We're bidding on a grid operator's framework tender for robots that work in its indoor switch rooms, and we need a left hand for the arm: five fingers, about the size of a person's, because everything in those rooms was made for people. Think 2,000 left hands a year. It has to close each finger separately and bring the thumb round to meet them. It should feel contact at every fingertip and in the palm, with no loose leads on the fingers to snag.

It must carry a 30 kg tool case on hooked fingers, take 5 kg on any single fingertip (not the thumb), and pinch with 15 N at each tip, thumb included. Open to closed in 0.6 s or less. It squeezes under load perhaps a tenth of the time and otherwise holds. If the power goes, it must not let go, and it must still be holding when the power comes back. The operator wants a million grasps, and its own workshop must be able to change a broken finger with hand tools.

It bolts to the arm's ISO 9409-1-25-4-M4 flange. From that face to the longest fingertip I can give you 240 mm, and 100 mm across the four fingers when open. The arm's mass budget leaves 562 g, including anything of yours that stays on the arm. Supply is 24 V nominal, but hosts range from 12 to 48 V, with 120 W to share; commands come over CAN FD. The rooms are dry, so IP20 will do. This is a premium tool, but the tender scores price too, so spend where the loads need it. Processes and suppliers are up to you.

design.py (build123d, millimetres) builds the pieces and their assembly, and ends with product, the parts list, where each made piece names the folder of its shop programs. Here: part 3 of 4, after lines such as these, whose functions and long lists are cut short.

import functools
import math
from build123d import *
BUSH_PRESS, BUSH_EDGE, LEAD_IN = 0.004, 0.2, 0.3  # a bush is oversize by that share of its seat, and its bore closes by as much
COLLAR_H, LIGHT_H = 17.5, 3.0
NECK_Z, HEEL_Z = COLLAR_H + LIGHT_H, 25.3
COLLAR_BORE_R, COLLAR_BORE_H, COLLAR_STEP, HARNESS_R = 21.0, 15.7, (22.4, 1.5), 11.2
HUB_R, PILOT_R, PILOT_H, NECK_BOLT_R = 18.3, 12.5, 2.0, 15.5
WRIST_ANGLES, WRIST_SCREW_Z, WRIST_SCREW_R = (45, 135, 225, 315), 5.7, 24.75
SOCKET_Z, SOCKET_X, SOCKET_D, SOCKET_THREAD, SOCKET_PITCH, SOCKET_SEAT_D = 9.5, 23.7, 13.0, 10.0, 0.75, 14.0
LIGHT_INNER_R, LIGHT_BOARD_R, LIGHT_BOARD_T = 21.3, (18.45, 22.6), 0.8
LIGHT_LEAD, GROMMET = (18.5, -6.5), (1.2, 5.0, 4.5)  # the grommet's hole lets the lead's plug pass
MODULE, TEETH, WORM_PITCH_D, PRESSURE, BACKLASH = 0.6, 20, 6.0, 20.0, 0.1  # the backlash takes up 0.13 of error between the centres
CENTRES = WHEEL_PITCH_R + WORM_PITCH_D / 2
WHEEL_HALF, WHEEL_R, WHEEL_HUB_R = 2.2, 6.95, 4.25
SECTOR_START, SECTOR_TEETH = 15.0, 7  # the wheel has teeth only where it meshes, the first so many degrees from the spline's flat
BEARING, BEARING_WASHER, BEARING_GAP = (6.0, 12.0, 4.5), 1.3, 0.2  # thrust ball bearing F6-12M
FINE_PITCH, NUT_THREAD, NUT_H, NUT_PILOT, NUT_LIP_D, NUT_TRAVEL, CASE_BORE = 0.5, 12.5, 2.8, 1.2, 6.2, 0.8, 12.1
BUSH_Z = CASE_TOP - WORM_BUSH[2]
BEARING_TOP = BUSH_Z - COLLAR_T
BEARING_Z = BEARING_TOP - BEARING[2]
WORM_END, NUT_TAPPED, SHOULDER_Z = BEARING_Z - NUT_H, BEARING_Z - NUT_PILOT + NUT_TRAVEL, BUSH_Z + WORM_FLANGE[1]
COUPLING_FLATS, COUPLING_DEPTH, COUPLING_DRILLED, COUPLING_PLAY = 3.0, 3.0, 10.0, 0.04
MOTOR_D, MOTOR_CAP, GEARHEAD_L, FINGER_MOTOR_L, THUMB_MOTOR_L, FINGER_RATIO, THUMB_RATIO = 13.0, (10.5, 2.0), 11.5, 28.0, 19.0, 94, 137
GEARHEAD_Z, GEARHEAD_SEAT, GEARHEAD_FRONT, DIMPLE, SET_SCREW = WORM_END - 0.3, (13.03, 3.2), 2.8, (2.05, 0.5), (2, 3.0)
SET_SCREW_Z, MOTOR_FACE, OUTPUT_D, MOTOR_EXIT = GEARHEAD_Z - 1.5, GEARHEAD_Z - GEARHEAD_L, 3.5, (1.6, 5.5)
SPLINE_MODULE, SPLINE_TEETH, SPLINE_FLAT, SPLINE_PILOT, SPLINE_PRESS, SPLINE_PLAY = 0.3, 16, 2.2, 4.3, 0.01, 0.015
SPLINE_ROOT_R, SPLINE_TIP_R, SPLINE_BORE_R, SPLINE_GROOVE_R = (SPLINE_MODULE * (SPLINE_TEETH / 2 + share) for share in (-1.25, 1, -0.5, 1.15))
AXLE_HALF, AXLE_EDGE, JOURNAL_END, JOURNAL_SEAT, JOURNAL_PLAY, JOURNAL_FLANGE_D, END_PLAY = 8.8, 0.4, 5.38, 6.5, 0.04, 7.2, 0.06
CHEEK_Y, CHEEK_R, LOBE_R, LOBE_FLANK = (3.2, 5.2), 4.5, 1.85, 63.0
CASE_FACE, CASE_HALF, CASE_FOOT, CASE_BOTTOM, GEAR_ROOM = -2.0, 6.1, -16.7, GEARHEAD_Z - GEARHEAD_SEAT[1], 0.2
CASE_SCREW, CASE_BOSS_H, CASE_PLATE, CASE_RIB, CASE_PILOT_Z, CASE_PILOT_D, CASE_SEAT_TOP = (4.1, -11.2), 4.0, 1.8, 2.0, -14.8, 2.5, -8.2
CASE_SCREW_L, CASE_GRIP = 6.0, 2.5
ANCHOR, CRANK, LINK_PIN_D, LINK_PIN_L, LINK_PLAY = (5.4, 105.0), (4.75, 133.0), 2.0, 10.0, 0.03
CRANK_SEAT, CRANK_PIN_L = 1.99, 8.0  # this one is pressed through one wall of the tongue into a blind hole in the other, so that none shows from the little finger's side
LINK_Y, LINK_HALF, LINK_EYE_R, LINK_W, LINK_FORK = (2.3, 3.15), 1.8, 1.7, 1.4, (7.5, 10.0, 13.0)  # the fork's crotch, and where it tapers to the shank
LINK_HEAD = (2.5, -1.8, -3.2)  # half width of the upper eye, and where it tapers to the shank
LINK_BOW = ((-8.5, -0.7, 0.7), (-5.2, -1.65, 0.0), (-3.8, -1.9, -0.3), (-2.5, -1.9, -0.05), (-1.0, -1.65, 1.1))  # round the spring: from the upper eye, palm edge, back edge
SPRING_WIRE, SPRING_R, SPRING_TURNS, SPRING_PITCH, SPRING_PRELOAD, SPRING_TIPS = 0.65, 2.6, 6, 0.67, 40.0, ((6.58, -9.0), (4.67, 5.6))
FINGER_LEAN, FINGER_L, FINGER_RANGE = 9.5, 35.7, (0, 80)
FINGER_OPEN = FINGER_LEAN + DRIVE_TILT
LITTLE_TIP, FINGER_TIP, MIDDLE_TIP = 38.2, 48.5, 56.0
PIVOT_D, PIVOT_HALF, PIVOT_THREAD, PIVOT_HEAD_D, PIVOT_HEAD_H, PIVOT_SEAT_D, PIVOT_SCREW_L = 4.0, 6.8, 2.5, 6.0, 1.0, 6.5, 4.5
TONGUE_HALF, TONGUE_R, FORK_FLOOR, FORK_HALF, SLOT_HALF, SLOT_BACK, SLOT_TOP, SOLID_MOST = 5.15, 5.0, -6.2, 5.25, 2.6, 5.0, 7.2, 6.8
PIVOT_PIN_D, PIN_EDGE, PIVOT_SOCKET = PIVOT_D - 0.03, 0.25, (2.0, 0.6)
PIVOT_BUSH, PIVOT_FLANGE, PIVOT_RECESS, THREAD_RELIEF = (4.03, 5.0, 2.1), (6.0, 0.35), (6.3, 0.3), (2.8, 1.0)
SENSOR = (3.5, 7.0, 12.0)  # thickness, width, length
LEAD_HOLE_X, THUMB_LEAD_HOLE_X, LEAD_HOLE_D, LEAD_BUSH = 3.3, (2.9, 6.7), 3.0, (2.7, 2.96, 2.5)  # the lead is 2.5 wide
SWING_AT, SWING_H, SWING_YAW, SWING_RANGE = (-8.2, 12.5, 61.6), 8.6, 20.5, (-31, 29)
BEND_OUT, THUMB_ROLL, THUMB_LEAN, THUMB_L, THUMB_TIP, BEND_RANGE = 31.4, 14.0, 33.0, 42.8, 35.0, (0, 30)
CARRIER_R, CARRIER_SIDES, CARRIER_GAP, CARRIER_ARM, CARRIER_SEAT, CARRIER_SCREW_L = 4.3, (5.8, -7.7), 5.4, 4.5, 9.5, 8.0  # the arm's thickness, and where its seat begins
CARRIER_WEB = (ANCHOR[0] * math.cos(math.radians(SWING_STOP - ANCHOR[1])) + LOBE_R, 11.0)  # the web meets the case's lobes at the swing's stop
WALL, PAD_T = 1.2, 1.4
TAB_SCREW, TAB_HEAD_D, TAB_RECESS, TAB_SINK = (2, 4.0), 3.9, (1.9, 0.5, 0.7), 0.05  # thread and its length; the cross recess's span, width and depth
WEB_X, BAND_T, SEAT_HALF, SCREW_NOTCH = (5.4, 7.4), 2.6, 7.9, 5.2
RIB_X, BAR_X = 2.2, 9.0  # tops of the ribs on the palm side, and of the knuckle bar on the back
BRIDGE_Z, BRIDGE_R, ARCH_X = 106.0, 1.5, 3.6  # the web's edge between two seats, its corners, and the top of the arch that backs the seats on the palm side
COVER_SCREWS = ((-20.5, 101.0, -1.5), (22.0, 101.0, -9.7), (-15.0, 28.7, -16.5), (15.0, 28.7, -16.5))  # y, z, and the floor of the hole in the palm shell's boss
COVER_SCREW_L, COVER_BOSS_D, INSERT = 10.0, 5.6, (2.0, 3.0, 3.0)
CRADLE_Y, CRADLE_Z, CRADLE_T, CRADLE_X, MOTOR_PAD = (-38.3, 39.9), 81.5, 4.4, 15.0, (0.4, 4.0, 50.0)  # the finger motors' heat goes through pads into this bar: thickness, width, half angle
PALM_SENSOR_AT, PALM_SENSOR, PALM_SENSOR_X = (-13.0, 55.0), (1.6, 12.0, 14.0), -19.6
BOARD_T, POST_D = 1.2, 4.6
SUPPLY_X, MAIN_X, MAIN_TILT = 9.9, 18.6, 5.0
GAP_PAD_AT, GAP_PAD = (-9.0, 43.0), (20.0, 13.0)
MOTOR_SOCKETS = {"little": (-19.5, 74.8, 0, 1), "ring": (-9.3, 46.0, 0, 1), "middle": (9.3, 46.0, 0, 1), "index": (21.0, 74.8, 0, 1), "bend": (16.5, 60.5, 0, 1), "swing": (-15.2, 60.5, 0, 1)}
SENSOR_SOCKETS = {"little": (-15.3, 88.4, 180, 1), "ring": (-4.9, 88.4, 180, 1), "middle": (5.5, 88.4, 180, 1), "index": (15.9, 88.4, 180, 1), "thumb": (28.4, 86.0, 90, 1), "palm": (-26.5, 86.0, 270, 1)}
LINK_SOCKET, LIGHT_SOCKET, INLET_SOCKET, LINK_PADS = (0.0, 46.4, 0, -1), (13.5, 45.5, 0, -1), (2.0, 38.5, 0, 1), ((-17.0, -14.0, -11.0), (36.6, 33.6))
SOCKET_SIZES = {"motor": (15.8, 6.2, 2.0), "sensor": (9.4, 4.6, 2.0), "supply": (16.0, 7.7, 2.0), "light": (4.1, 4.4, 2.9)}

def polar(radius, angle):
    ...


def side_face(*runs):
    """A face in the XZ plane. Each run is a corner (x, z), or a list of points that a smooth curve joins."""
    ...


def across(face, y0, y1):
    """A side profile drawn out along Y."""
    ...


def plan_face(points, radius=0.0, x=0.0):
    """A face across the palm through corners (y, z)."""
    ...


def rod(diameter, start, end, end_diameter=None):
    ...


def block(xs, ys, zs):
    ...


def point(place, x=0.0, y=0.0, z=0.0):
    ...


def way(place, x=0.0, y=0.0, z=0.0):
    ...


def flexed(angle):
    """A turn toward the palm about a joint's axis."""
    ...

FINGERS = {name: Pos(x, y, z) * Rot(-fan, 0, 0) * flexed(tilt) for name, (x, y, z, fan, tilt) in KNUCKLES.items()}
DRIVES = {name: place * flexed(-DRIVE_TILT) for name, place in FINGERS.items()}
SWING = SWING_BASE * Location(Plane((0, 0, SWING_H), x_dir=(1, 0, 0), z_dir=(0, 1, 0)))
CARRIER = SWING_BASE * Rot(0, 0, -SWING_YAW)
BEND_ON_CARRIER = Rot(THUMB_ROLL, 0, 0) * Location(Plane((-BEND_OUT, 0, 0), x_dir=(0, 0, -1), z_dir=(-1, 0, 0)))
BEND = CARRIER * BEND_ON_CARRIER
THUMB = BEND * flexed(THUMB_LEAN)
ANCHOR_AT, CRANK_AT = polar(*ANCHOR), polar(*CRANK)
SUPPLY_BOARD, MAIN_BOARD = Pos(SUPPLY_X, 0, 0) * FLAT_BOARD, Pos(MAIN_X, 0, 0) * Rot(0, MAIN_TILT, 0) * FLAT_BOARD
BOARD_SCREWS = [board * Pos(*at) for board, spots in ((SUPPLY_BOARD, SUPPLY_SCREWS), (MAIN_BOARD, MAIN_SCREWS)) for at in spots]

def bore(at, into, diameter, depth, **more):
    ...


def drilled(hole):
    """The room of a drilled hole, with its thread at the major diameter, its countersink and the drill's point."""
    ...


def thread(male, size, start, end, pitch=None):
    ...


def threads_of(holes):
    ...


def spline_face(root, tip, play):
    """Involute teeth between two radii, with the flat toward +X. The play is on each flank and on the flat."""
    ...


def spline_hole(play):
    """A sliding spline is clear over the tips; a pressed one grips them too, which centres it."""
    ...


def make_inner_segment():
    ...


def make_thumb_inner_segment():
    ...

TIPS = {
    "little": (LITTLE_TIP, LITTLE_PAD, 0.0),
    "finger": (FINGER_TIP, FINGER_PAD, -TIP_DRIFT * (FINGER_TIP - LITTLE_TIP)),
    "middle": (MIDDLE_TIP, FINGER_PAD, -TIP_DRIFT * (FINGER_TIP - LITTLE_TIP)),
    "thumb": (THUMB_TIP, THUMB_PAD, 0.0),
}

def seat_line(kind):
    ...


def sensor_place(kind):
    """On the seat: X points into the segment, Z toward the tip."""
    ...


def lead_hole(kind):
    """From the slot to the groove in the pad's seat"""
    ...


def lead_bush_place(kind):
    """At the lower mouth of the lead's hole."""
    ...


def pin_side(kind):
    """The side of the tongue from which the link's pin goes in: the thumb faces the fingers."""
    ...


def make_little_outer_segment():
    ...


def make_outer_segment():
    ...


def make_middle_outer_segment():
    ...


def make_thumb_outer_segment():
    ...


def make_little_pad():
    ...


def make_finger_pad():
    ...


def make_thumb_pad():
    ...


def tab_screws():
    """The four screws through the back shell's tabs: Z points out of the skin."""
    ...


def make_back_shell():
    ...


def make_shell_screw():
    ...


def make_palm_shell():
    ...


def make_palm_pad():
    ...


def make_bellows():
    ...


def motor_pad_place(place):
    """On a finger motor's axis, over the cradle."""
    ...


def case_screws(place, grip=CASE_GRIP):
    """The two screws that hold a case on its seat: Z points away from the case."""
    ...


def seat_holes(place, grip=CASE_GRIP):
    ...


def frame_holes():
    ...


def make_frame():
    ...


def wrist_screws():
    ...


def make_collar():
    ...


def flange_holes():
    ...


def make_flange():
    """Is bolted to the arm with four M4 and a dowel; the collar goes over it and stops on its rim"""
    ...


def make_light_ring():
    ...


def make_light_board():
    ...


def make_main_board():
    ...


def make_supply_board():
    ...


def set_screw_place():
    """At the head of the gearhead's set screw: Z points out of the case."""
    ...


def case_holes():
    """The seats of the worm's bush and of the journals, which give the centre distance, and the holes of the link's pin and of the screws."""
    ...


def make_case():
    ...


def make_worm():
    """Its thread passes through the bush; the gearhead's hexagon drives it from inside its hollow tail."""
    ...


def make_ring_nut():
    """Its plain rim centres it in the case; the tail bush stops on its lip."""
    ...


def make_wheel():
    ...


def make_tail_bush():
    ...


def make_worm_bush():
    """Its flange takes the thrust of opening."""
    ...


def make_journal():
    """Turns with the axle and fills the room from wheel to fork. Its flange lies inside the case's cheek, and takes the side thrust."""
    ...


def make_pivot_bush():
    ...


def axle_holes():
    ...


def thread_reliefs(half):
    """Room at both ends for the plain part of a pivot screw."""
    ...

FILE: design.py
def make_axle():
    r, half, edge = SPLINE_TIP_R, AXLE_HALF, AXLE_EDGE
    with BuildPart() as axle:
        with BuildSketch(Plane.XZ):
            Polygon((0, -half), (r - edge, -half), (r + 0.1, edge + 0.1 - half), (r + 0.1, half - edge - 0.1), (r - edge, half), (0, half), align=None)
        revolve(axis=Axis.Z)
        extrude(spline_face(SPLINE_ROOT_R, r, 0), amount=half, both=True, mode=Mode.INTERSECT)
        add([drilled(hole) for hole in axle_holes()] + thread_reliefs(half), mode=Mode.SUBTRACT)
    return axle.part


def make_pivot_pin():
    with BuildPart() as pin:
        Cylinder(PIVOT_PIN_D / 2, 2 * PIVOT_HALF)
        chamfer(pin.edges().filter_by(GeomType.CIRCLE), PIN_EDGE)
        Hole(PIVOT_THREAD / 2)
        add(thread_reliefs(PIVOT_HALF), mode=Mode.SUBTRACT)
    return pin.part


def make_pivot_screw():
    with BuildPart() as screw:
        with BuildSketch(Plane.XZ) as profile:
            Polygon((0, -PIVOT_SCREW_L), (PIVOT_THREAD / 2 - 0.3, -PIVOT_SCREW_L), (PIVOT_THREAD / 2, 0.3 - PIVOT_SCREW_L), (PIVOT_THREAD / 2, 0), (PIVOT_HEAD_D / 2, 0), (PIVOT_HEAD_D / 2, PIVOT_HEAD_H), (0, PIVOT_HEAD_H), align=None)
            fillet(profile.vertices().group_by(Axis.X)[-1].sort_by(Axis.Y)[-1], 0.3)
        revolve(axis=Axis.Z)
        with BuildSketch(Plane.XY.offset(PIVOT_HEAD_H)):
            RegularPolygon(PIVOT_SOCKET[0] / 2, 6, major_radius=False)
        extrude(amount=-PIVOT_SOCKET[1], mode=Mode.SUBTRACT)
    return screw.part


def spring_path():
    """From the tip in the inner segment, round the pivot, to the tip in the outer one: both legs' lengths, and the angles at which the coil begins and ends."""
    legs = [math.sqrt(x * x + z * z - SPRING_R**2) for x, z in SPRING_TIPS]
    start, end = (math.degrees(math.atan2(z, x) + side * math.atan2(leg, SPRING_R)) for (x, z), leg, side in zip(SPRING_TIPS, legs, (1, -1)))
    return legs, start, end + 360 * SPRING_TURNS


def spring_points():
    """The wire's centre line: a right-hand coil about Y."""
    _, start, end = spring_path()
    count = round((end - start) / 30)
    coil = [Vector(x, ((start + end) / 2 - a) / 360 * SPRING_PITCH, z) for a in (start + (end - start) * k / count for k in range(count + 1)) for x, z in [polar(SPRING_R, a)]]
    first, last = (Vector(x, at.Y, z) for (x, z), at in zip(SPRING_TIPS, (coil[0], coil[-1])))
    return [first, *coil, last]


def make_spring():
    first, *coil, last = spring_points()
    ways = ((coil[0] - first).normalized(), (last - coil[-1]).normalized())
    with BuildPart() as spring:
        with BuildLine() as wire:
            Line(first, coil[0])
            Spline(*coil, tangents=ways, tangent_scalars=(1, 1))
            Line(coil[-1], last)
        with BuildSketch(Plane(first, z_dir=ways[0])):
            Circle(SPRING_WIRE / 2)
        sweep(path=wire.wire())
    return spring.part


def link_line(lean, length):
    """In a module's frame: a link's place, with Z from the pin on the case to the pin in the tongue, and its length."""
    start, end = Vector(ANCHOR_AT[0], 0, ANCHOR_AT[1]), point(flexed(lean), CRANK_AT[0], 0, length + CRANK_AT[1])
    up = (end - start).normalized()
    return Location(Plane(start, x_dir=(up.Z, 0, -up.X), z_dir=up)), (end - start).length


def link_edges(length):
    """The shank's palm edge and back edge, from eye to eye."""
    return ([(side * LINK_W / 2, 0), [(row[edge], length + row[0]) for row in LINK_BOW]] for side, edge in ((-1, 1), (1, 2)))


def link_blank(length):
    (inner, outer), (crotch, hip, waist), (palm, back) = LINK_Y, LINK_FORK, link_edges(length)
    head, chin, throat = LINK_HEAD
    half_plan = [(outer, -3), (outer, hip), (LINK_HALF, waist), (LINK_HALF, length + throat), (head, length + chin), (head, length + 3)]
    with BuildPart() as link:
        add(across(side_face(*back, (0, length), palm[1][::-1], palm[0]), -outer, outer))
        add([rod(2 * LINK_EYE_R, (0, -outer, z), (0, outer, z)) for z in (0, length)])
        add(Solid.extrude(plan_face(half_plan + [(-y, z) for y, z in half_plan[::-1]], x=-4), (8, 0, 0)), mode=Mode.INTERSECT)
        add(Solid.extrude(plan_face([(-inner, -5), (inner, -5), (inner, crotch), (-inner, crotch)], 0.6, -4), (8, 0, 0)), mode=Mode.SUBTRACT)
    return link.part


def link_holes(length):
    return [bore((0, LINK_Y[1], z), (0, -1, 0), 1.85, 2 * LINK_Y[1] + 1, ream=LINK_PIN_D + LINK_PLAY) for z in (0, length)]


def link(lean, reach):
    length = link_line(lean, reach)[1]
    with BuildPart() as part:
        add(link_blank(length))
        for hole in link_holes(length):
            add(drilled(hole), mode=Mode.SUBTRACT)
    return part.part


def make_finger_link():
    return link(FINGER_OPEN, FINGER_L)


def make_thumb_link():
    return link(THUMB_LEAN, THUMB_L)


def carrier_outline():
    front, shoulder = -BEND_OUT - CASE_SEAT_TOP, -CARRIER_WEB[1] - 5
    far, near = ([(0, eye), (-CARRIER_WEB[1], eye), (shoulder, y), (front, y)] for eye, y in zip((CARRIER_R, -CARRIER_R), CARRIER_SIDES))
    with BuildSketch() as outline:
        with BuildLine():
            Polyline(*far, *near[::-1])
            ThreePointArc((0, -CARRIER_R), (CARRIER_R, 0), (0, CARRIER_R))
        make_face()
        fillet(outline.vertices().group_by(Axis.X)[0], 1.5)
        fillet(outline.vertices().filter_by_position(Axis.X, shoulder - 0.1, -CARRIER_WEB[1] + 0.1), 4.0)
    return outline.face()


def carrier_holes():
    """The pilot of the axle's spline, from above, and the holes of the bend module's seat."""
    return [bore((0, 0, SWING_H + AXLE_HALF), (0, 0, -1), SPLINE_PILOT, 2 * AXLE_HALF + 1, countersink=2 * (SPLINE_BORE_R + LEAD_IN)), *seat_holes(BEND_ON_CARRIER, CARRIER_ARM)]


def carrier_spline():
    """Its flat looks along +Y."""
    return Rot(0, 0, 90) * spline_hole(-SPLINE_PRESS)


def make_carrier():
    """Turns with the swing module's axle and carries the bend module"""
    bottom, floor, roof, top = SWING_H - AXLE_HALF, SWING_H - CARRIER_GAP, SWING_H + CARRIER_GAP, SWING_H + AXLE_HALF
    with BuildPart() as carrier:
        extrude(carrier_outline().moved(Pos(0, 0, bottom)), amount=top - bottom, dir=(0, 0, 1))
        with Locations(Rot(THUMB_ROLL, 0, 0)):
            add(block((-30, -CARRIER_WEB[1]), (-12, 12), (CARRIER_ARM - CASE_FACE, top + 4)), mode=Mode.SUBTRACT)
            add(block((-30, -CARRIER_SEAT), (-12, 12), (-5, -CASE_FACE)), mode=Mode.SUBTRACT)
        add(block((-CARRIER_WEB[0], 10), (-10, 10), (floor, roof)), mode=Mode.SUBTRACT)
        for hole in carrier_holes():
            add(drilled(hole), mode=Mode.SUBTRACT)
        extrude(Pos(0, 0, bottom) * carrier_spline(), amount=top - bottom, mode=Mode.SUBTRACT)
    return carrier.part


# Bought parts


def make_gearhead():
    r, ring, (dimple, depth) = MOTOR_D / 2, MOTOR_D / 2 - 0.8, DIMPLE
    with BuildPart() as housing:
        with BuildSketch(Plane.XZ):
            Polygon((OUTPUT_D / 2 + 0.03, GEARHEAD_Z), (r - 0.1, GEARHEAD_Z), (r, GEARHEAD_Z - 0.3), (r, MOTOR_FACE), (ring, MOTOR_FACE), (ring, GEARHEAD_Z - GEARHEAD_FRONT), (OUTPUT_D / 2 + 0.03, GEARHEAD_Z - GEARHEAD_FRONT), align=None)
        revolve(axis=Axis.Z)
        add(rod(dimple, (depth - r, 0, SET_SCREW_Z), (-r - 1, 0, SET_SCREW_Z)), mode=Mode.SUBTRACT)
    return housing.part


def make_gearhead_output():
    r, carrier = MOTOR_D / 2 - 0.9, GEARHEAD_Z - GEARHEAD_FRONT - 0.05
    with BuildPart() as output:
        with BuildSketch(Plane.XZ):
            Polygon((0, GEARHEAD_Z), (OUTPUT_D / 2, GEARHEAD_Z), (OUTPUT_D / 2, carrier), (r, carrier), (r, MOTOR_FACE + 0.1), (1.7, MOTOR_FACE + 0.1), (1.7, MOTOR_FACE + 4.0), (0, MOTOR_FACE + 4.0), align=None)
        revolve(axis=Axis.Z)
        with BuildSketch(Plane.XY.offset(GEARHEAD_Z)):
            RegularPolygon((COUPLING_FLATS - COUPLING_PLAY) / 2, 6, major_radius=False)
        extrude(amount=COUPLING_DEPTH)
    return output.part


def make_motor_stator(length, side_exit=False):
    r, end, cap, (_, cap_h) = MOTOR_D / 2, MOTOR_FACE - length, MOTOR_CAP[0] / 2, MOTOR_CAP
    with BuildPart() as stator:
        with BuildSketch(Plane.XZ):
            Polygon((0.77, MOTOR_FACE), (r - 0.4, MOTOR_FACE), (r, MOTOR_FACE - 0.4), (r, end + cap_h + 0.4), (r - 0.4, end + cap_h), (cap, end + cap_h), (cap, end), (0, end), (0, end + 1.2), (0.77, end + 1.2),
                    (0.77, end + 3), (3.3, end + 3), (3.3, MOTOR_FACE - 2), (0.77, MOTOR_FACE - 2), align=None)
        revolve(axis=Axis.Z)
        if side_exit:
            add(rod(MOTOR_EXIT[0], (cap - 1, 0, end + cap_h / 2), (MOTOR_EXIT[1], 0, end + cap_h / 2)))
    return stator.part


def make_motor_rotor(length):
    end = MOTOR_FACE - length
    with BuildPart() as rotor:
        with BuildSketch(Plane.XZ):
            Polygon((0, MOTOR_FACE + 3.6), (1.6, MOTOR_FACE + 3.6), (1.6, MOTOR_FACE + 0.3), (0.75, MOTOR_FACE + 0.3), (0.75, MOTOR_FACE - 2.1), (3.0, MOTOR_FACE - 2.1), (3.0, end + 3.1), (0.75, end + 3.1), (0.75, end + 1.4), (0, end + 1.4), align=None)
        revolve(axis=Axis.Z)
    return rotor.part


def make_ring(inside, outside, length):
    with BuildPart() as ring:
        Cylinder(outside / 2, length, align=(Align.CENTER, Align.CENTER, Align.MIN))
        Hole(inside / 2)
    return ring.part


def make_insert():
    thread_d, outside, length = INSERT
    with BuildPart() as insert:
        Cylinder(outside / 2, length, align=(Align.CENTER, Align.CENTER, Align.MAX))
        Hole(thread_d / 2)
    return insert.part


def make_bearing_inner():
    """The washer that turns with the worm."""
    inside, outside, _ = BEARING
    return make_ring(inside, outside - BEARING_GAP, BEARING_WASHER)


def make_bearing_outer():
    """The washer that lies on the nut, with the balls in their cage."""
    inside, outside, length = BEARING
    with BuildPart() as washer:
        add(make_ring(inside + BEARING_GAP, outside, BEARING_WASHER))
        add(make_ring(inside + 1, outside - 1, length - BEARING_WASHER))
    return washer.part


def make_set_screw(size, length):
    with BuildPart() as screw:
        Cylinder(size / 2, length, align=(Align.CENTER, Align.CENTER, Align.MAX))
        chamfer(screw.edges().sort_by(Axis.Z)[0], size / 8)
        with BuildSketch():
            RegularPolygon(0.45, 6, major_radius=False)
        extrude(amount=-1.2, mode=Mode.SUBTRACT)
    return screw.part


def make_dowel(diameter, length):
    with BuildPart() as dowel:
        Cylinder(diameter / 2, length, align=(Align.CENTER, Align.CENTER, Align.MIN))
        chamfer(dowel.edges().filter_by(GeomType.CIRCLE), 0.2)
    return dowel.part


def make_cap_screw(size, length):
    head = {2: 3.8, 2.5: 4.5, 3: 5.5}[size]
    with BuildPart() as screw:
        Cylinder(head / 2, size, align=(Align.CENTER, Align.CENTER, Align.MIN))
        Cylinder(size / 2, length, align=(Align.CENTER, Align.CENTER, Align.MAX))
        with BuildSketch(Plane.XY.offset(size)):
            RegularPolygon((size - 0.5) / 2, 6, major_radius=False)
        extrude(amount=-0.55 * size, mode=Mode.SUBTRACT)
    return screw.part


def make_countersunk_screw(size, length, head):
    with BuildPart() as screw:
        with BuildSketch(Plane.XZ):
            Polygon((0, 0), (head / 2, 0), (size / 2, (size - head) / 2), (size / 2, 0.3 - length), (size / 2 - 0.3, -length), (0, -length), align=None)
        revolve(axis=Axis.Z)
        with BuildSketch(Plane.XZ, Plane.YZ):
            Polygon((-0.28 * head, 0), (-0.1 * size, -0.5 * size), (0.1 * size, -0.5 * size), (0.28 * head, 0), align=None)
        extrude(amount=0.1 * size, both=True, mode=Mode.SUBTRACT)
    return screw.part


def make_wrist_socket():
    """Push-pull socket, M10 x 0.75, with twelve contacts."""
    with BuildPart() as socket:
        with BuildSketch(Plane.XZ):
            Polygon((0, -1.5), (3.0, -1.5), (3.0, -6), (4.4, -6), (4.4, 0.5), (4.8, 0.9), (SOCKET_D / 2 - 0.3, 0.9), (SOCKET_D / 2, 0.6), (SOCKET_D / 2, 0), (SOCKET_THREAD / 2, 0), (SOCKET_THREAD / 2, -7), (4.4, -7), (4.4, -12), (0, -12), align=None)
        revolve(axis=Axis.Z)
        with BuildSketch(Plane.XY.offset(-1.5)):
            with PolarLocations(2.2, 9):
                Circle(0.35)
            with PolarLocations(0.8, 3):
                Circle(0.35)
        extrude(amount=-3, mode=Mode.SUBTRACT)
    return socket.part


def make_sensor(thickness, width, length):
    with BuildPart() as sensor:
        Box(thickness, width, length, align=(Align.MAX, Align.CENTER, Align.CENTER))
        fillet(sensor.edges().filter_by(Axis.X), 0.6)
    return sensor.part


def make_board_socket(kind):
    """A keyed socket whose mouth looks along -Y."""
    width, depth, height = SOCKET_SIZES[kind]
    with BuildPart() as socket:
        Box(width, depth, height, align=(Align.CENTER, Align.CENTER, Align.MIN))
        with Locations((0, -depth / 2, height / 2)):
            Box(width - {"sensor": 6.5, "light": 1.5}.get(kind, 3.5), depth / 2, height - 0.7, mode=Mode.SUBTRACT)
    return socket.part


def make_gap_pad():
    with BuildPart() as pad:
        Box(SUPPLY_X - WEB_X[1], *GAP_PAD, align=(Align.MIN, Align.CENTER, Align.CENTER))
    return pad.part


def make_motor_pad():
    thickness, width, half_angle = MOTOR_PAD
    with BuildPart() as pad:
        with BuildSketch(Plane.XZ.rotated((0, 0, 180 - half_angle))):
            with Locations(((MOTOR_D + thickness) / 2, 0)):
                Rectangle(thickness, width)
        revolve(axis=Axis.Z, revolution_arc=2 * half_angle)
    return pad.part


# Places. Modules 1 to 4 are the fingers' from the little one on, 5 bends the thumb and 6 swings it.

DIGITS = (*FINGERS, "thumb")
MODULES = (*DRIVES.values(), BEND, SWING)
WHEEL_ANGLES = (*[FINGER_OPEN] * 4, THUMB_LEAN, 90 - SWING_YAW)
DRIVEN = [module * flexed(angle) for module, angle in zip(MODULES, WHEEL_ANGLES)]
OUTER = [inner * Pos(0, 0, length) for inner, length in zip(DRIVEN, (*[FINGER_L] * 4, THUMB_L))]
TIP_KINDS = ("little", "finger", "middle", "finger", "thumb")
WORM_AXES = [module * Pos(CENTRES, 0, 0) for module in MODULES]
WORMS = [axis * Rot(0, 0, TEETH * (SECTOR_START - angle)) for axis, angle in zip(WORM_AXES, WHEEL_ANGLES)]
LINKS = [module * link_line(angle, length)[0] for module, angle, length in zip(MODULES, WHEEL_ANGLES, (*[FINGER_L] * 4, THUMB_L))]
SIDES = (Rot(-90, 0, 0), Rot(90, 0, 0))
WRIST_SOCKET = Location(Plane((SOCKET_X, 0, SOCKET_Z), x_dir=(0, 1, 0), z_dir=(1, 0, 0)))


def socket_place(u, v, turn, side, board=MAIN_BOARD):
    return board * Pos(u, v, BOARD_T * (side > 0)) * Rot(0, 0, turn) * Rot(0, 180 * (side < 0), 0)


if __name__ == "__main__":
    inner_part, outer_part, pad_part, link_part = make_inner_segment(), make_outer_segment(), make_finger_pad(), make_finger_link()
    case, worm, wheel, axle, journal = make_case(), make_worm(), make_wheel(), make_axle(), make_journal()
    worm_bush, tail_bush, ring_nut, set_screw = make_worm_bush(), make_tail_bush(), make_ring_nut(), make_set_screw(*SET_SCREW)
    bearing_inner, bearing_outer = make_bearing_inner(), make_bearing_outer()
    gearhead, output, motor_pad = make_gearhead(), make_gearhead_output(), make_motor_pad()
    stator, rotor, thumb_stator, thumb_rotor = make_motor_stator(FINGER_MOTOR_L), make_motor_rotor(FINGER_MOTOR_L), make_motor_stator(THUMB_MOTOR_L, True), make_motor_rotor(THUMB_MOTOR_L)
    pivot_bush, pivot_pin, pivot_screw, spring = make_pivot_bush(), make_pivot_pin(), make_pivot_screw(), make_spring()
    link_pin, crank_pin = make_dowel(LINK_PIN_D, LINK_PIN_L), make_dowel(LINK_PIN_D, CRANK_PIN_L)
    case_screw, neck_screw, small_screw = make_cap_screw(2.5, CASE_SCREW_L), make_cap_screw(3, 10), make_cap_screw(2, 5)
    carrier_screw, cover_screw, insert, lead_bush = make_cap_screw(2.5, CARRIER_SCREW_L), make_cap_screw(2, COVER_SCREW_L), make_insert(), make_ring(*LEAD_BUSH)
    wrist_screw, tab_screw = make_countersunk_screw(3, 8, 5.6), make_shell_screw()
    tip_sensor, motor_socket, sensor_socket, supply_socket = make_sensor(*SENSOR), make_board_socket("motor"), make_board_socket("sensor"), make_board_socket("supply")
    assembly = Compound(children=[
        Pos(0, 0, 0) * make_frame(),  # Frame-1
        Pos(0, 0, 0) * make_collar(),  # Wrist collar-1
        Pos(0, 0, 0) * make_flange(),  # Wrist flange-1
        Pos(0, 0, COLLAR_H) * make_light_ring(),  # Light ring-1
        Pos(0, 0, COLLAR_H) * make_light_board(),  # Light board-1
        Pos(*LIGHT_LEAD, NECK_Z + 0.2) * make_ring(*GROMMET),  # Grommet-1
        WRIST_SOCKET * make_wrist_socket(),  # Wrist socket-1
        *[Pos(*polar(NECK_BOLT_R, a), COLLAR_BORE_H) * Rot(180, 0, 0) * neck_screw for a in WRIST_ANGLES],  # Neck screw
        *[place * Rot(0, 0, 45) * wrist_screw for place in wrist_screws()],  # Wrist screw
        Pos(0, 0, 0) * make_back_shell(),  # Back shell-1
        *[place * Pos(0, 0, -WALL) * tab_screw for place in tab_screws()],  # Shell screw
        Pos(0, 0, 0) * make_palm_shell(),  # Palm shell-1
        *[Pos(RIB_X, y, z) * Rot(0, 90, 0) * insert for y, z, _ in COVER_SCREWS],  # Insert
        *[Pos(BAR_X, y, z) * Rot(0, 90, 0) * cover_screw for y, z, _ in COVER_SCREWS],  # Palm screw
        Pos(0, 0, 0) * make_palm_pad(),  # Palm pad-1
        Pos(PALM_SENSOR_X, *PALM_SENSOR_AT) * make_sensor(*PALM_SENSOR),  # Palm sensor-1
        Pos(0, 0, 0) * make_bellows(),  # Bellows-1
        MAIN_BOARD * make_main_board(),  # Main board-1
        SUPPLY_BOARD * make_supply_board(),  # Supply board-1
        *[place * Pos(0, 0, BOARD_T) * small_screw for place in BOARD_SCREWS],  # Board screw
        Pos(WEB_X[1], *GAP_PAD_AT) * make_gap_pad(),  # Gap pad-1
        *[motor_pad_place(place) * motor_pad for place in DRIVES.values()],  # Motor pad
        *[socket_place(*at) * motor_socket for at in MOTOR_SOCKETS.values()],  # Motor socket

        *[socket_place(*at) * sensor_socket for at in SENSOR_SOCKETS.values()],  # Sensor socket
        *[place * supply_socket for place in (socket_place(*INLET_SOCKET, SUPPLY_BOARD), socket_place(*LINK_SOCKET))],  # Supply socket
        socket_place(*LIGHT_SOCKET) * make_board_socket("light"),  # Light socket-1
        *[module * case for module in MODULES],  # Worm case
        *[screw * case_screw for module in (*DRIVES.values(), SWING) for screw in case_screws(module)],  # Case screw
        *[screw * carrier_screw for screw in case_screws(BEND, CARRIER_ARM)],  # Carrier screw
        *[axis * Pos(0, 0, BUSH_Z) * worm_bush for axis in WORM_AXES],  # Worm bush
        *[place * worm for place in WORMS],  # Worm
        *[place * Pos(0, 0, BEARING_TOP - BEARING_WASHER) * bearing_inner for place in WORMS],  # Bearing inner
        *[axis * Pos(0, 0, BEARING_Z) * bearing_outer for axis in WORM_AXES],  # Bearing outer
        *[axis * Pos(0, 0, WORM_END) * ring_nut for axis in WORM_AXES],  # Ring nut
        *[axis * Pos(0, 0, BEARING_Z) * Rot(180, 0, 0) * tail_bush for axis in WORM_AXES],  # Tail bush
        *[module * set_screw_place() * set_screw for module in MODULES],  # Set screw
        *[axis * gearhead for axis in WORM_AXES[:4]],  # Gearhead
        *[place * output for place in WORMS[:4]],  # Gearhead output
        *[axis * stator for axis in WORM_AXES[:4]],  # Motor stator
        *[axis * rotor for axis in WORM_AXES[:4]],  # Motor rotor
        *[axis * gearhead for axis in WORM_AXES[4:]],  # Thumb gearhead
        *[place * output for place in WORMS[4:]],  # Thumb gearhead output
        *[axis * thumb_stator for axis in WORM_AXES[4:]],  # Thumb motor stator
        *[axis * thumb_rotor for axis in WORM_AXES[4:]],  # Thumb motor rotor
        *[place * SIDES[0] * wheel for place in DRIVEN],  # Worm wheel
        *[place * side * Pos(0, 0, WHEEL_HALF) * journal for place in DRIVEN for side in SIDES],  # Journal
        *[place * SIDES[0] * axle for place in DRIVEN],  # Axle
        CARRIER * make_carrier(),  # Thumb carrier-1
        *[place * inner_part for place in DRIVEN[:4]],  # Inner segment
        DRIVEN[4] * make_thumb_inner_segment(),  # Thumb inner segment-1
        OUTER[0] * make_little_outer_segment(),  # Little outer segment-1
        *[place * outer_part for place in (OUTER[1], OUTER[3])],  # Outer segment
        OUTER[2] * make_middle_outer_segment(),  # Middle outer segment-1
        OUTER[4] * make_thumb_outer_segment(),  # Thumb outer segment-1
        OUTER[0] * make_little_pad(),  # Little pad-1
        *[OUTER[k] * Pos(0, 0, TIPS[TIP_KINDS[k]][0] - FINGER_TIP) * pad_part for k in (1, 2, 3)],  # Finger pad
        OUTER[4] * make_thumb_pad(),  # Thumb pad-1
        *[place * sensor_place(kind) * tip_sensor for place, kind in zip(OUTER, TIP_KINDS)],  # Tip sensor
        *[place * lead_bush_place(kind) * lead_bush for place, kind in zip(OUTER, TIP_KINDS)],  # Lead bush
        *[place * link_part for place in LINKS[:4]],  # Finger link
        LINKS[4] * make_thumb_link(),  # Thumb link-1
        *[place * Pos(ANCHOR_AT[0], -LINK_PIN_L / 2, ANCHOR_AT[1]) * SIDES[0] * link_pin for place in MODULES[:5]],  # Link pin
        *[place * Pos(CRANK_AT[0], -CRANK_PIN_L / 2, CRANK_AT[1]) * SIDES[0] * crank_pin for place in OUTER],  # Crank pin
        *[place * spring for place in OUTER],  # Spring
        *[place * side * Pos(0, 0, TONGUE_HALF - PIVOT_RECESS[1] + PIVOT_FLANGE[1]) * Rot(180, 0, 0) * pivot_bush for place in OUTER for side in SIDES],  # Pivot bush
        *[place * SIDES[0] * pivot_pin for place in OUTER],  # Pivot pin
        *[place * side * Pos(0, 0, half) * pivot_screw for places, half in ((DRIVEN, AXLE_HALF), (OUTER, PIVOT_HALF)) for place in places for side in SIDES],  # Pivot screw
    ])

    PAINT, RUBBER, STEEL = "#435a5b paint", "black rubber", "stainless steel"
    GEARMOTOR = "brushless coreless motor 13 x 28 mm 12 V, 50000 rpm free, 3.7 mN m at 1.8 A for 20% duty, with Hall sensors and 13 mm planetary gearbox 94:1, dimpled for a set screw"
    THUMB_GEARMOTOR = "brushless coreless motor 13 x 19 mm 12 V, 55000 rpm free, 1.75 mN m at 1.0 A for 20% duty, with Hall sensors and 13 mm planetary gearbox 137:1, dimpled for a set screw"
    BALL_BEARING = "miniature thrust ball bearing F6-12M, 6 x 12 x 4.5, grooved washers, 1590 N static, 1820 N dynamic"
    INNERS = [*(f"Inner segment-{n}" for n in (1, 2, 3, 4)), "Thumb inner segment-1", "Thumb carrier-1"]
    OUTERS = ["Little outer segment-1", "Outer segment-1", "Middle outer segment-1", "Outer segment-2", "Thumb outer segment-1"]
    PADS = ["Little pad-1", "Finger pad-1", "Finger pad-2", "Finger pad-3", "Thumb pad-1"]
    LINK_NAMES = [*(f"Finger link-{n}" for n in (1, 2, 3, 4)), "Thumb link-1"]
    AXES = [*(f"{name} base" for name in FINGERS), "thumb bend", "thumb swing"]
    HOSTS = [*["palm"] * 4, "thumb carrier", "palm"]
    MOVERS = [*(f"{name} inner" for name in DIGITS), "thumb carrier"]
    RANGES = [*[FINGER_RANGE] * 4, BEND_RANGE, SWING_RANGE]

    def two(name, k):
        return [f"{name}-{2 * k + 1}", f"{name}-{2 * k + 2}"]

    def seat_screws(k):
        return two("Carrier screw", 0) if k == 4 else two("Case screw", min(k, 4))

    def made(folder, material, finish, **more):
        return {"folder": folder, "material": material, "finish": finish, **more}

    def hinge(name, on, moves, place, axis, **more):
        return {"name": name, "type": "hinge", "on": on, "moves": moves, "at": point(place), "axis": way(place, *axis), **more}

    def put(copies, place, direction, travel, **more):
        return {"put": [copies] if isinstance(copies, str) else copies, "from": way(place, *direction), "travel": travel, **more}

    def gearmotor(k):
        return [f"{name.capitalize()}-{k + 1}" if k < 4 else f"Thumb {name}-{k - 3}" for name in ("gearhead", "gearhead output", "motor stator", "motor rotor")]

    def drive_steps(k):
        """The ring nut is run up until the worm drags, and backed off a sixteenth of a turn. A short splined mandrel keeps wheel and journals in line until the axle pushes it out."""
        module, n = MODULES[k], k + 1
        from_below = ((f"Worm bush-{n}", 16), (f"Worm-{n}", 24), ([f"Bearing inner-{n}", f"Bearing outer-{n}"], 13), (f"@{AXES[k]} nut", 8), (gearmotor(k), 8))
        nut = {"group": f"{AXES[k]} nut", "steps": [{"put": [f"Ring nut-{n}"]}, put(f"Tail bush-{n}", module, (0, 0, 1), 4)]}
        journals = [{"put": [copy], "path": [way(module, y=-side * (JOURNAL_END - CHEEK_Y[0] + 0.2)), way(module, -12)]} for copy, side in zip(two("Journal", k), (1, -1))]
        return [{"put": [f"Worm case-{n}"]}, nut, *(put(copies, module, (0, 0, -1), travel) for copies, travel in from_below), put(f"Set screw-{n}", module, (-1, 0, 0), 6),
                *journals, put(f"Worm wheel-{n}", module, (-1, 0, 0), 14)]

    def axle_screws(k):
        """The axle is pressed in by the head of its first screw, which stops in its seat."""
        far, near = two("Pivot screw", k)
        axle = {"group": f"{AXES[k]} axle", "steps": [{"put": [f"Axle-{k + 1}"]}, put(near, MODULES[k], (0, -1, 0), 7)]}
        return [axle, put(f"@{AXES[k]} axle", MODULES[k], (0, -1, 0), 20), put(far, MODULES[k], (0, 1, 0), 7)]

    def digit_group(k):
        outer, name, seat, n = OUTER[k], DIGITS[k], OUTER[k] * sensor_place(TIP_KINDS[k]), k + 1
        sides = lambda copies, place, travel: [put(copy, place, (0, side, 0), travel) for copy, side in zip(copies, (1, -1))]
        tip = [{"put": [OUTERS[k]]}, put(f"Lead bush-{n}", outer * lead_bush_place(TIP_KINDS[k]), (0, 0, -1), 22), *sides(two("Pivot bush", k), outer, 8),
               put(f"Tip sensor-{n}", seat, (-1, 0, 0), 12), put(PADS[k], outer, (-1, 0, 0), 16), put(f"Spring-{n}", outer, (-1, 0, 0), 18)]
        link = [put(LINK_NAMES[k], LINKS[k], (0, 0, 1), 10), put(f"Link pin-{n}", MODULES[k], (0, 1, 0), 12), {"put": [INNERS[k]], "path": [way(DRIVEN[k], -1, 0, 4), way(DRIVEN[k], z=50)]}]
        pins = [put(f"Crank pin-{n}", outer, (0, pin_side(TIP_KINDS[k]), 0), 14), put(f"Pivot pin-{n}", outer, (0, 1, 0), 18), *sides(two("Pivot screw", 6 + k), outer, 8)]
        return {"group": f"{name} module", "steps": [*drive_steps(k), *link, {"group": f"{name} tip", "steps": tip}, put(f"@{name} tip", outer, (0, 0, 1), 22), *pins, *axle_screws(k)]}

    def mount_steps(k, group, travel):
        return [put(f"@{group}", MODULES[k], (1, 0, 0), travel), put(seat_screws(k), MODULES[k], (-1, 0, 0), 12)]

    def stop(body, place, at, direction):
        return [body, point(place, *at), way(place, *direction).normalized()]

    def via(at, direction):
        return stop("palm", WORLD, at, direction)

    def plug(place, kind, pin=0.0):
        _, depth, height = SOCKET_SIZES[kind]
        return stop("palm", place, (pin, -depth / 2, height / 2), (0, 1, 0))

    def sensor_lead(name, *stops):
        return {"d": 0.3, "finish": "black plastic", "through": [*stops, plug(socket_place(*SENSOR_SOCKETS[name]), "sensor")]}

    def motor_lead(name, *stops):
        """Eight single wires, which twist and lie flat."""
        return {"d": 0.9, "finish": "black plastic", "through": [*stops, plug(socket_place(*MOTOR_SOCKETS[name]), "motor")]}

    def motor_end(k):
        return stop("palm", WORM_AXES[k], (0, 0, MOTOR_FACE - FINGER_MOTOR_L), (0, 0, -1))

    def motor_side(k):
        return stop(HOSTS[k], WORM_AXES[k], (MOTOR_EXIT[1], 0, MOTOR_FACE - THUMB_MOTOR_L + MOTOR_CAP[1] / 2), (1, 0, 0))

    def round_foot(name):
        """Under the main board and round its lower edge."""
        y = MOTOR_SOCKETS[name][0]
        return via((17.8, y, 42.4), (0, 0, -1)), via((21.1, y, 39.1), (1, 0, 0))

    def tip_lead(k):
        """From a tip's sensor behind the spring, past the link's side, and toward the wheel's hub."""
        kind, outer, inner = TIP_KINDS[k], f"{DIGITS[k]} outer", MOVERS[k]
        low, high = lead_hole(kind)
        knee = seat_line(kind)[0]
        groove = [stop(outer, OUTER[k], (knee.X + 0.65, 0, knee.Z - 1), (0, 0, -1))] if kind != "thumb" else []
        return [stop(outer, OUTER[k] * sensor_place(kind), (0.2, 0, 1.5 - SENSOR[2] / 2), (0.3, 0, -1)), *groove, stop(outer, OUTER[k], high + (0.6, 0, 0), low - high), stop(outer, OUTER[k], low, low - high),
                stop(outer, OUTER[k], (3.8, 0, 0), (0, 0, -1)), stop(inner, OUTER[k], (2.2, 0, -7), (-0.4, 0, -1)), stop(inner, DRIVEN[k], (-1.0, 3.3, 20.5), (-0.6, 0, -1)),
                stop(inner, DRIVEN[k], (-3.7, 0, 11.5), (-0.2, 0, -1))]

    def finger_lead(k, window, rise):
        """Between the wheel's hub and the guard, down the frame's palm side over its arch, through a window, and up between the gearheads."""
        y, z = point(MODULES[k], z=-10).Y, MODULES[k].position.Z
        return sensor_lead(DIGITS[k], *tip_lead(k), *(stop("palm", FINGERS[DIGITS[k]], *spot) for spot in BEHIND_GUARD), via((3.8, y, z - 11), (-0.1, 0, -1)),
                           *(via((ARCH_X - 1.0, y, height), (0, 0, -1)) for height in (z - 15, 98)),
                           via((7.5, window, 94), (1, (rise - window) / 24, 0)), via((18, rise, 94.5), (1, 0, 0)), via((26.3, (rise + SENSOR_SOCKETS[DIGITS[k]][0]) / 2, 95), (1, 0, 0)))

    def wire(colour, *stops):
        return {"d": 1.3, "finish": f"{colour} plastic", "through": list(stops)}

    def harness(colour, pin):
        inlet = socket_place(*INLET_SOCKET, SUPPLY_BOARD)
        return wire(colour, stop("palm", WRIST_SOCKET, (0.7 * pin, 0, -12), (0, 0, -1)), via((6.5, 0.7 * pin, 15), (0, 0, 1)), via((9.6, 0.9 * pin + 1, 26), (0.45, 0.1, 1)), plug(inlet, "supply", pin))

    def pigtail(colour, pad, turn, pin):
        """Its socket lies under the main board, with pin 1 on the thumb's side, so the bundle turns over on its way."""
        return wire(colour, stop("palm", SUPPLY_BOARD, (*pad, BOARD_T), (0, 0, 1)), via(turn, (0.6, 1, 0)), plug(socket_place(*LINK_SOCKET), "supply", pin))

    WORLD, COLOURS, PINS = Pos(0, 0, 0), ("red", "red", "black", "black", "yellow", "green"), range(-5, 6, 2)
    PIGTAIL_TURN = ((22.0, -8.5, 30.0), (19.5, -9.5, 29.5), (20.0, -8.0, 32.0), (17.5, -8.5, 32.0), (18.5, -8.0, 34.0), (15.0, -9.0, 33.5))
    BEHIND_GUARD = (((-4.3, 0, 1.8), (-0.1, 0, -1)), ((-4.85, 0, -2.1), (-0.3, 0, -1)), ((-8.4, 0, -7.0), (-0.6, 0, -1)))
    OVER_THUMB = [(-8, 0, 0), (-14, 6, 0), way(THUMB, z=95)]
    bodies, joints, loops, couples, joins, springs = {"palm": ["Frame-1"]}, [], [], [], [], []
    for k, (axis, module) in enumerate(zip(AXES, MODULES)):
        n, case_name, (gearhead_name, output_name, stator_name, rotor_name) = k + 1, f"Worm case-{k + 1}", gearmotor(k)
        bodies.setdefault(MOVERS[k], []).extend([INNERS[k], f"Worm wheel-{n}", f"Axle-{n}", *two("Journal", k), *two("Pivot screw", k)])
        bodies.setdefault(HOSTS[k], []).extend([case_name, gearhead_name, stator_name, *(f"{name}-{n}" for name in ("Worm bush", "Bearing outer", "Ring nut", "Tail bush", "Set screw")), *seat_screws(k)])
        bodies[f"{axis} worm"], bodies[f"{axis} rotor"] = [f"Worm-{n}", f"Bearing inner-{n}", output_name], [rotor_name]
        joints += [hinge(axis, HOSTS[k], MOVERS[k], module, (0, -1, 0), range=RANGES[k]), *(hinge(f"{axis} {part}", HOSTS[k], f"{axis} {part}", WORM_AXES[k] * Pos(0, 0, z), (0, 0, 1)) for part, z in (("worm", BEARING_Z + BEARING[2] / 2), ("rotor", MOTOR_FACE)))]
        couples += [{"follows": f"{axis} worm", "drive": axis, "ratio": -TEETH, "between": [f"Worm-{n}", f"Worm wheel-{n}"]},
                    {"follows": f"{axis} rotor", "drive": f"{axis} worm", "ratio": FINGER_RATIO if k < 4 else THUMB_RATIO, "between": [rotor_name, output_name], "unit": True}]
        joins += [[f"Worm bush-{n}", case_name, "press"], [f"Tail bush-{n}", f"Ring nut-{n}", "press"], [f"Axle-{n}", INNERS[k], "press"]]
        joins.append([f"Ring nut-{n}", case_name, "glue"])  # thread locker keeps its setting: about 3 N m against the tail bush's drag of 0.2 at most
    joints = joints[-3:] + joints[:-3]
    for k, name in enumerate(DIGITS):
        n, outer = k + 1, f"{name} outer"
        bodies[MOVERS[k]] += [f"Pivot pin-{n}", f"Spring-{n}", *two("Pivot screw", 6 + k)]
        bodies[HOSTS[k]].append(f"Link pin-{n}")
        bodies[outer], bodies[f"{name} link"] = [OUTERS[k], PADS[k], f"Tip sensor-{n}", f"Lead bush-{n}", f"Crank pin-{n}", *two("Pivot bush", k)], [LINK_NAMES[k]]
        joints += [hinge(outer, MOVERS[k], outer, OUTER[k], (0, -1, 0)), hinge(f"{name} link", HOSTS[k], f"{name} link", LINKS[k], (0, -1, 0))]
        loops.append({"between": [f"{name} link", outer], "at": point(OUTER[k], CRANK_AT[0], 0, CRANK_AT[1]), "axis": way(OUTER[k], 0, -1, 0)})
        springs.append({"copy": f"Spring-{n}", "from": [MOVERS[k], point(OUTER[k], *spring_points()[0])], "to": [outer, point(OUTER[k], *spring_points()[-1])]})
        joins += [[copy, OUTERS[k], "press"] for copy in (*two("Pivot bush", k), f"Crank pin-{n}")]
        joins += [[copy, OUTERS[k], "glue"] for copy in (f"Lead bush-{n}", f"Tip sensor-{n}", PADS[k])]
    back_sockets, palm_sockets = [f"{kind} socket-{n}" for kind in ("Motor", "Sensor") for n in range(1, 7)], ["Supply socket-2", "Light socket-1"]
    pads, inserts = ["Gap pad-1", *(f"Motor pad-{n}" for n in (1, 2, 3, 4))], [f"Insert-{n}" for n in (1, 2, 3, 4)]
    joins += [["Supply socket-1", "Supply board-1", "solder"], *([socket, "Main board-1", "solder"] for socket in back_sockets + palm_sockets)]
    joins += [["Palm sensor-1", "Palm shell-1", "glue"], ["Palm pad-1", "Palm shell-1", "glue"], ["Bellows-1", "Palm pad-1", "glue"], *([copy, "Frame-1", "glue"] for copy in (*pads, "Grommet-1"))]
    joins += [[copy, "Palm shell-1", "press"] for copy in inserts]  # knurled, and melted in with a hot tip rather than pressed cold
    fingers_at = lambda *angles: dict(zip(AXES, angles))

    product = {
        "name": "Five-finger robot hand with six worm drives",
        "yearly": 2000,
        # Worms, wheels, bearings and link pins are greased for life with an extreme-pressure grease. Ring nuts and screws go in with medium thread locker,
        # but for the shell and palm screws, which have a dry nylon patch: no liquid locker may wet the PC-ABS.
        "pieces": {
            "Frame": made("frame", "aluminium A380", PAINT, threads=threads_of(frame_holes())),
            "Wrist collar": made("wrist_collar", "aluminium 6061-T6", "aluminium", threads=[thread(False, SOCKET_THREAD, (SOCKET_X, 0, SOCKET_Z), (COLLAR_BORE_R - 0.5, 0, SOCKET_Z), SOCKET_PITCH)]),
            "Wrist flange": made("wrist_flange", "aluminium 6061-T6", "aluminium", threads=threads_of(flange_holes())),
            "Light ring": made("light_ring", "PC", "#2aa8ff plastic"),
            "Light board": made("light_board", "FR4", "white"),
            "Main board": made("main_board", "FR4", "green"),
            "Supply board": made("supply_board", "FR4", "green"),
            "Back shell": made("back_shell", "PC-ABS", PAINT),
            "Palm shell": made("palm_shell", "PC-ABS", PAINT),
            "Palm pad": made("palm_pad", "rubber NBR", RUBBER),
            "Bellows": made("bellows", "rubber CR", RUBBER),
            "Shell screw": made("shell_screw", "stainless steel 304", STEEL, threads=[thread(True, TAB_SCREW[0], (0, 0, 0), (0, 0, -TAB_SCREW[1]))]),
            "Worm case": made("worm_case", "stainless steel 420", STEEL, threads=[*threads_of(case_holes()), thread(False, NUT_THREAD, (CENTRES, 0, GEARHEAD_Z), (CENTRES, 0, NUT_TAPPED), FINE_PITCH)]),
            "Worm": made("worm", "case-hardening steel 16MnCr5", "steel"),
            "Worm wheel": made("worm_wheel", "case-hardening steel 16MnCr5", "blackened steel"),
            "Worm bush": made("worm_bush", "phosphor bronze", "bronze"),
            "Tail bush": made("tail_bush", "phosphor bronze", "bronze"),
            "Ring nut": made("ring_nut", "aluminium 7075-T6", "aluminium", threads=[thread(True, NUT_THREAD, (0, 0, 0), (0, 0, NUT_H - NUT_PILOT), FINE_PITCH)]),
            "Pivot bush": made("pivot_bush", "phosphor bronze", "bronze"),
            "Journal": made("journal", "phosphor bronze", "bronze"),
            "Axle": made("axle", "alloy steel 42CrMo4", "blackened steel", threads=[thread(False, PIVOT_THREAD, h["at"] + h["along"] * THREAD_RELIEF[1], h["at"] + h["along"] * h["tap_depth"]) for h in axle_holes()]),
            "Thumb carrier": made("thumb_carrier", "aluminium 7075-T6", "aluminium"),
            "Inner segment": made("inner_segment", "aluminium A380", PAINT),
            "Thumb inner segment": made("thumb_inner_segment", "aluminium A380", PAINT),
            "Little outer segment": made("little_outer_segment", "aluminium A380", PAINT),
            "Outer segment": made("outer_segment", "aluminium A380", PAINT),
            "Middle outer segment": made("middle_outer_segment", "aluminium A380", PAINT),
            "Thumb outer segment": made("thumb_outer_segment", "aluminium A380", PAINT),
            "Little pad": made("little_pad", "rubber NBR", RUBBER),
            "Finger pad": made("finger_pad", "rubber NBR", RUBBER),
            "Thumb pad": made("thumb_pad", "rubber NBR", RUBBER),
            "Finger link": made("finger_link", "stainless steel 420", STEEL),
            "Thumb link": made("thumb_link", "stainless steel 420", "blackened steel"),
            "Spring": made("spring", "spring steel", "blackened steel", flexible=True),
            "Pivot pin": made("pivot_pin", "stainless steel 303", STEEL, threads=[thread(False, PIVOT_THREAD, (0, 0, PIVOT_HALF - THREAD_RELIEF[1]), (0, 0, THREAD_RELIEF[1] - PIVOT_HALF))]),
            "Pivot screw": made("pivot_screw", "stainless steel 304", STEEL, threads=[thread(True, PIVOT_THREAD, (0, 0, -0.5), (0, 0, -PIVOT_SCREW_L))]),
            **{name: {"bought": unit, "finish": STEEL, "material": "steel", "grams": 5} for name, unit in (("Gearhead", GEARMOTOR), ("Thumb gearhead", THUMB_GEARMOTOR))},
            "Gearhead output": {"bought": GEARMOTOR, "finish": STEEL, "material": "steel", "grams": 4},
            "Motor stator": {"bought": GEARMOTOR, "finish": "blackened steel", "material": "steel", "grams": 14},
            "Motor rotor": {"bought": GEARMOTOR, "finish": STEEL, "material": "steel", "grams": 4.5},
            "Thumb gearhead output": {"bought": THUMB_GEARMOTOR, "finish": STEEL, "material": "steel", "grams": 4},
            "Thumb motor stator": {"bought": THUMB_GEARMOTOR, "finish": "blackened steel", "material": "steel", "grams": 11},
            "Thumb motor rotor": {"bought": THUMB_GEARMOTOR, "finish": STEEL, "material": "steel", "grams": 3},
            "Bearing inner": {"bought": BALL_BEARING, "finish": STEEL, "material": "bearing steel 100Cr6", "grams": 0.8},
            "Bearing outer": {"bought": BALL_BEARING, "finish": STEEL, "material": "bearing steel 100Cr6", "grams": 1.4},
            "Set screw": {"bought": "ISO4026 M2x3"},
            "Insert": {"bought": "INSERT M2x3"},
            "Lead bush": {"bought": "polyimide sleeve 2.7 bore x 0.13 wall, cut 2.5 long", "finish": "#c8801e plastic", "material": "plastic", "grams": 0.01},
            "Grommet": {"bought": "slit rubber cable bush 5 x 1.2, cut 4.5 long", "finish": RUBBER, "material": "rubber", "grams": 0.1},
            "Link pin": {"bought": "hardened and ground dowel pin ISO 8734 2 m6 x 10", "finish": "blackened steel", "material": "bearing steel 100Cr6", "grams": 0.24},
            "Crank pin": {"bought": "hardened and ground dowel pin ISO 8734 2 m6 x 8", "finish": "blackened steel", "material": "bearing steel 100Cr6", "grams": 0.19},
            "Case screw": {"bought": "ISO4762 M2.5x6"},
            "Carrier screw": {"bought": "ISO4762 M2.5x8"},
            "Neck screw": {"bought": "ISO4762 M3x10"},
            "Palm screw": {"bought": "ISO4762 M2x10"},
            "Board screw": {"bought": "ISO4762 M2x5"},
            "Wrist screw": {"bought": "countersunk cross-recess screw ISO 7046 M3x8, A2", "finish": STEEL, "material": STEEL, "grams": 0.4, "threads": [thread(True, 3, (0, 0, -1.4), (0, 0, -8))]},
            "Wrist socket": {"bought": "12-way push-pull panel socket M10 x 0.75, 60 V, 2.5 A a contact, five a pole", "finish": "bronze", "inside": "black plastic", "material": "brass", "grams": 5, "threads": [thread(True, SOCKET_THREAD, (0, 0, 0), (0, 0, -7), SOCKET_PITCH)]},
            "Tip sensor": {"bought": "three-axis tactile and proximity sensor module 3.3 V, I2C with settable address, with flat lead", "finish": "black plastic", "material": "plastic", "grams": 0.6},
            "Palm sensor": {"bought": "flat tactile and proximity sensor module 3.3 V, I2C with settable address, with flat lead", "finish": "black plastic", "material": "plastic", "grams": 0.6},
            "Motor socket": {"bought": "keyed, latching wire-to-board connector Molex Pico-Lock 504050-0891, 8 ways, 1.5 mm, 3 A a contact", "finish": "black plastic", "material": "plastic", "grams": 0.25},
            "Sensor socket": {"bought": "latching FPC connector, 4 ways, 0.5 mm", "finish": "white plastic", "material": "plastic", "grams": 0.1},
            "Supply socket": {"bought": "keyed, latching wire-to-board connector Molex Pico-Lock 205338-0006, 6 ways, 2.0 mm, 5.5 A a contact, two a pole", "finish": "black plastic", "material": "plastic", "grams": 0.35},
            "Light socket": {"bought": "keyed wire-to-board connector, 2 ways, 1.0 mm", "finish": "white plastic", "material": "plastic", "grams": 0.1},
            "Gap pad": {"bought": "self-adhesive thermal gap pad 20 x 13 x 3", "finish": "grey rubber", "material": "silicone", "grams": 1.7},  # squeezed by a fifth
            "Motor pad": {"bought": "self-adhesive thermal gap pad 11.7 x 4 x 0.5", "finish": "grey rubber", "material": "silicone", "grams": 0.05},  # squeezed by a fifth
        },
        "bodies": bodies,
        "joins": joins,
        "joints": joints,
        "loops": loops,
        "couples": couples,
        "springs": springs,
        # The bellows' foot is bonded to the palm pad and the bead of its cuff lies in the thumb's groove; its folds open and shut between the two, and clear the bend module even if they stood still.
        "slings": [["Bellows-1", "palm", "thumb inner"]],
        # Gripping, the trains pass 27.5%: gearbox 75%, worm 50% at a friction of 0.09, the worm's bushes and thrust bearing 77% at 0.07, journals 95%. A finger's 3.7 mN m at 1.8 A, x 94 x 20, gives 1.9 N m, and 2.9 at the limit of 2.65 A.
        # The thumb's 1.75 mN m at 1.0 A, x 137 x 20, gives 1.3 N m, and 2.2 at 1.6 A. Running free the fingers make 160 degrees a second and the thumb 120; its bend is run slower.
        "drives": [{"joint": axis, "by": gearmotor(k)[2:], "rated": rated, "peak": peak, "speed": speed} for k, (axis, (rated, peak, speed)) in enumerate(zip(AXES, (*[(1.9, 2.9, 160)] * 4, (1.3, 2.2, 60), (1.3, 2.2, 120))))],
        # Worm and wheel are both case-hardened to 60 HRC, and such flanks stand 1.5 GPa against the 1.0 of the rated torque. A finger closes almost unloaded; the flanks slide under load only while
        #   the grip winds up and lets go, 1 mm each way at a mean 170 N. In grease, at 1e-7 mm3 per N m, a million full grips take 0.04 mm3 off the two flanks that hold: 6 microns of a case of 150.
        "tools": [{"on": pad, "at": point(place * sensor_place(kind), -7, 0, 0), "payload_kg": 1.5} for pad, place, kind in zip(PADS, OUTER, TIP_KINDS)],
        # The 30 kg hook load pulls along the palm, and stands square to the closed fingers' inner segments.
        "carries": [{"on": INNERS[:4], "newtons": 294, "way": direction} for direction in ((0, 0, 1), (1, 0, 0))],
        # Rails: VIN, 12 to 48 V, 10 to 2.5 A, from the wrist socket by two red and two black wires to the supply board's fuse, surge diode and damping capacitor;
        #   VM, 12 V, 10 A, from its 100 V step-down converter, which follows VIN below 13 V, by the pigtail to the main board; a brake chopper holds it under 16 V when the motors slow down; 3.3 V, 0.5 A, from VM through a diode and a store.
        # Motors 1 to 6: a three-phase bridge each on VM, 9.2 A in all at the rated point; three phases of 3 A and the Hall signals run to each motor socket. The controller limits each winding's heat by its current.
        # Tip sensors and palm sensor: 3.3 V and one I2C bus, by a flat lead each to the sensor sockets, which are plugged from the back. Light board: switched from VM, by the twin lead.
        # Position: the Hall signals are counted from the open stops, which are found once at the works. The counts are kept in a ferroelectric memory, last when VM falls; switched on, the hand stays where it is.
        # CAN FD: the yellow and green wires to the transceiver. No brakes, fans or stop button: the worms lock, and the host cuts the supply.
        "cables": [
            *map(harness, COLOURS, PINS), *map(pigtail, COLOURS, [(y, z) for y in LINK_PADS[0] for z in LINK_PADS[1]], PIGTAIL_TURN, PINS),
            {"d": 1.0, "finish": "white plastic", "through": [via((*LIGHT_LEAD, COLLAR_H + LIGHT_BOARD_T), (0, 0, 1)), via((*LIGHT_LEAD, HEEL_Z), (0, 0, 1)), plug(socket_place(*LIGHT_SOCKET), "light")]},
            motor_lead("little", motor_end(0), via((16.6, -27.3, 54.5), (1, 0, 0)), via((21.6, -27, 60), (0.4, 0, 1)), via((25.9, -25.2, 65.3), (0.35, 0.7, 0.6))),
            motor_lead("ring", motor_end(1), *round_foot("ring")), motor_lead("middle", motor_end(2), *round_foot("middle")),
            motor_lead("index", motor_end(3), via((18.2, 29.2, 55), (1, 0, 0)), via((22.6, 28.6, 60), (0.3, 0, 1)), via((25.9, 26.5, 65.3), (0.35, -0.7, 0.6))),
            motor_lead("swing", motor_side(5), via((8.3, -33.9, 67), (0, 0, -1)), via((8.5, -32.6, 58), (0.1, 0.25, -1)), via((14, -27.5, 51.5), (1, 0.6, -0.4)), via((23.6, -20.6, 49.5), (0.8, 0.6, 0.2))),
            motor_lead("bend", motor_side(4), stop("thumb carrier", WORM_AXES[4], (8.5, 0, -43.2), (0, 0, 1)),
                       stop("thumb carrier", CARRIER, (0, 5, -17), (-0.8, 1, 0.1)), via((-4.5, 29, 50), (0.3, 0.1, 1)), via((1, 24, 61.5), (0.8, -0.6, 0.3)), via((6.4, 21, 62), (1, -0.1, 0)), via((12, 21.5, 60.5), (1, 0.1, -0.6)), via((17.5, 22.5, 55), (0.4, 0, -1)), via((22.6, 21.6, 49.8), (1, -0.3, 0))),
            *(finger_lead(k, *spot) for k, spot in enumerate(((-26, -19.5), (-11, -0.5), (4, 2.5), (27, 21)))),
            sensor_lead("thumb", *tip_lead(4), stop("thumb carrier", BEND, (-10.5, 0, -8), (-0.2, 0, -1)), stop("thumb carrier", CARRIER, (-9, 8, 12), (1, 0.5, 0)), via((6.4, 19.5, 73), (1, 0, 0)), via((21, 22, 74), (1, 0.4, 0.3)),
                        via((24.8, 32.5, 85.5), (0.1, 1, 0))),
            sensor_lead("palm", via((PALM_SENSOR_X, PALM_SENSOR_AT[0], PALM_SENSOR_AT[1] - 5.5), (1, 0, 0)), via((-1, -14, 53), (1, 0, 0.3)), via((7.5, -15.5, 56.5), (1, -0.2, 0.3)), via((21, -20, 68), (0.5, -0.3, 1)),
                        via((24.8, -30.5, 85.5), (0.1, -1, 0))),
        ],
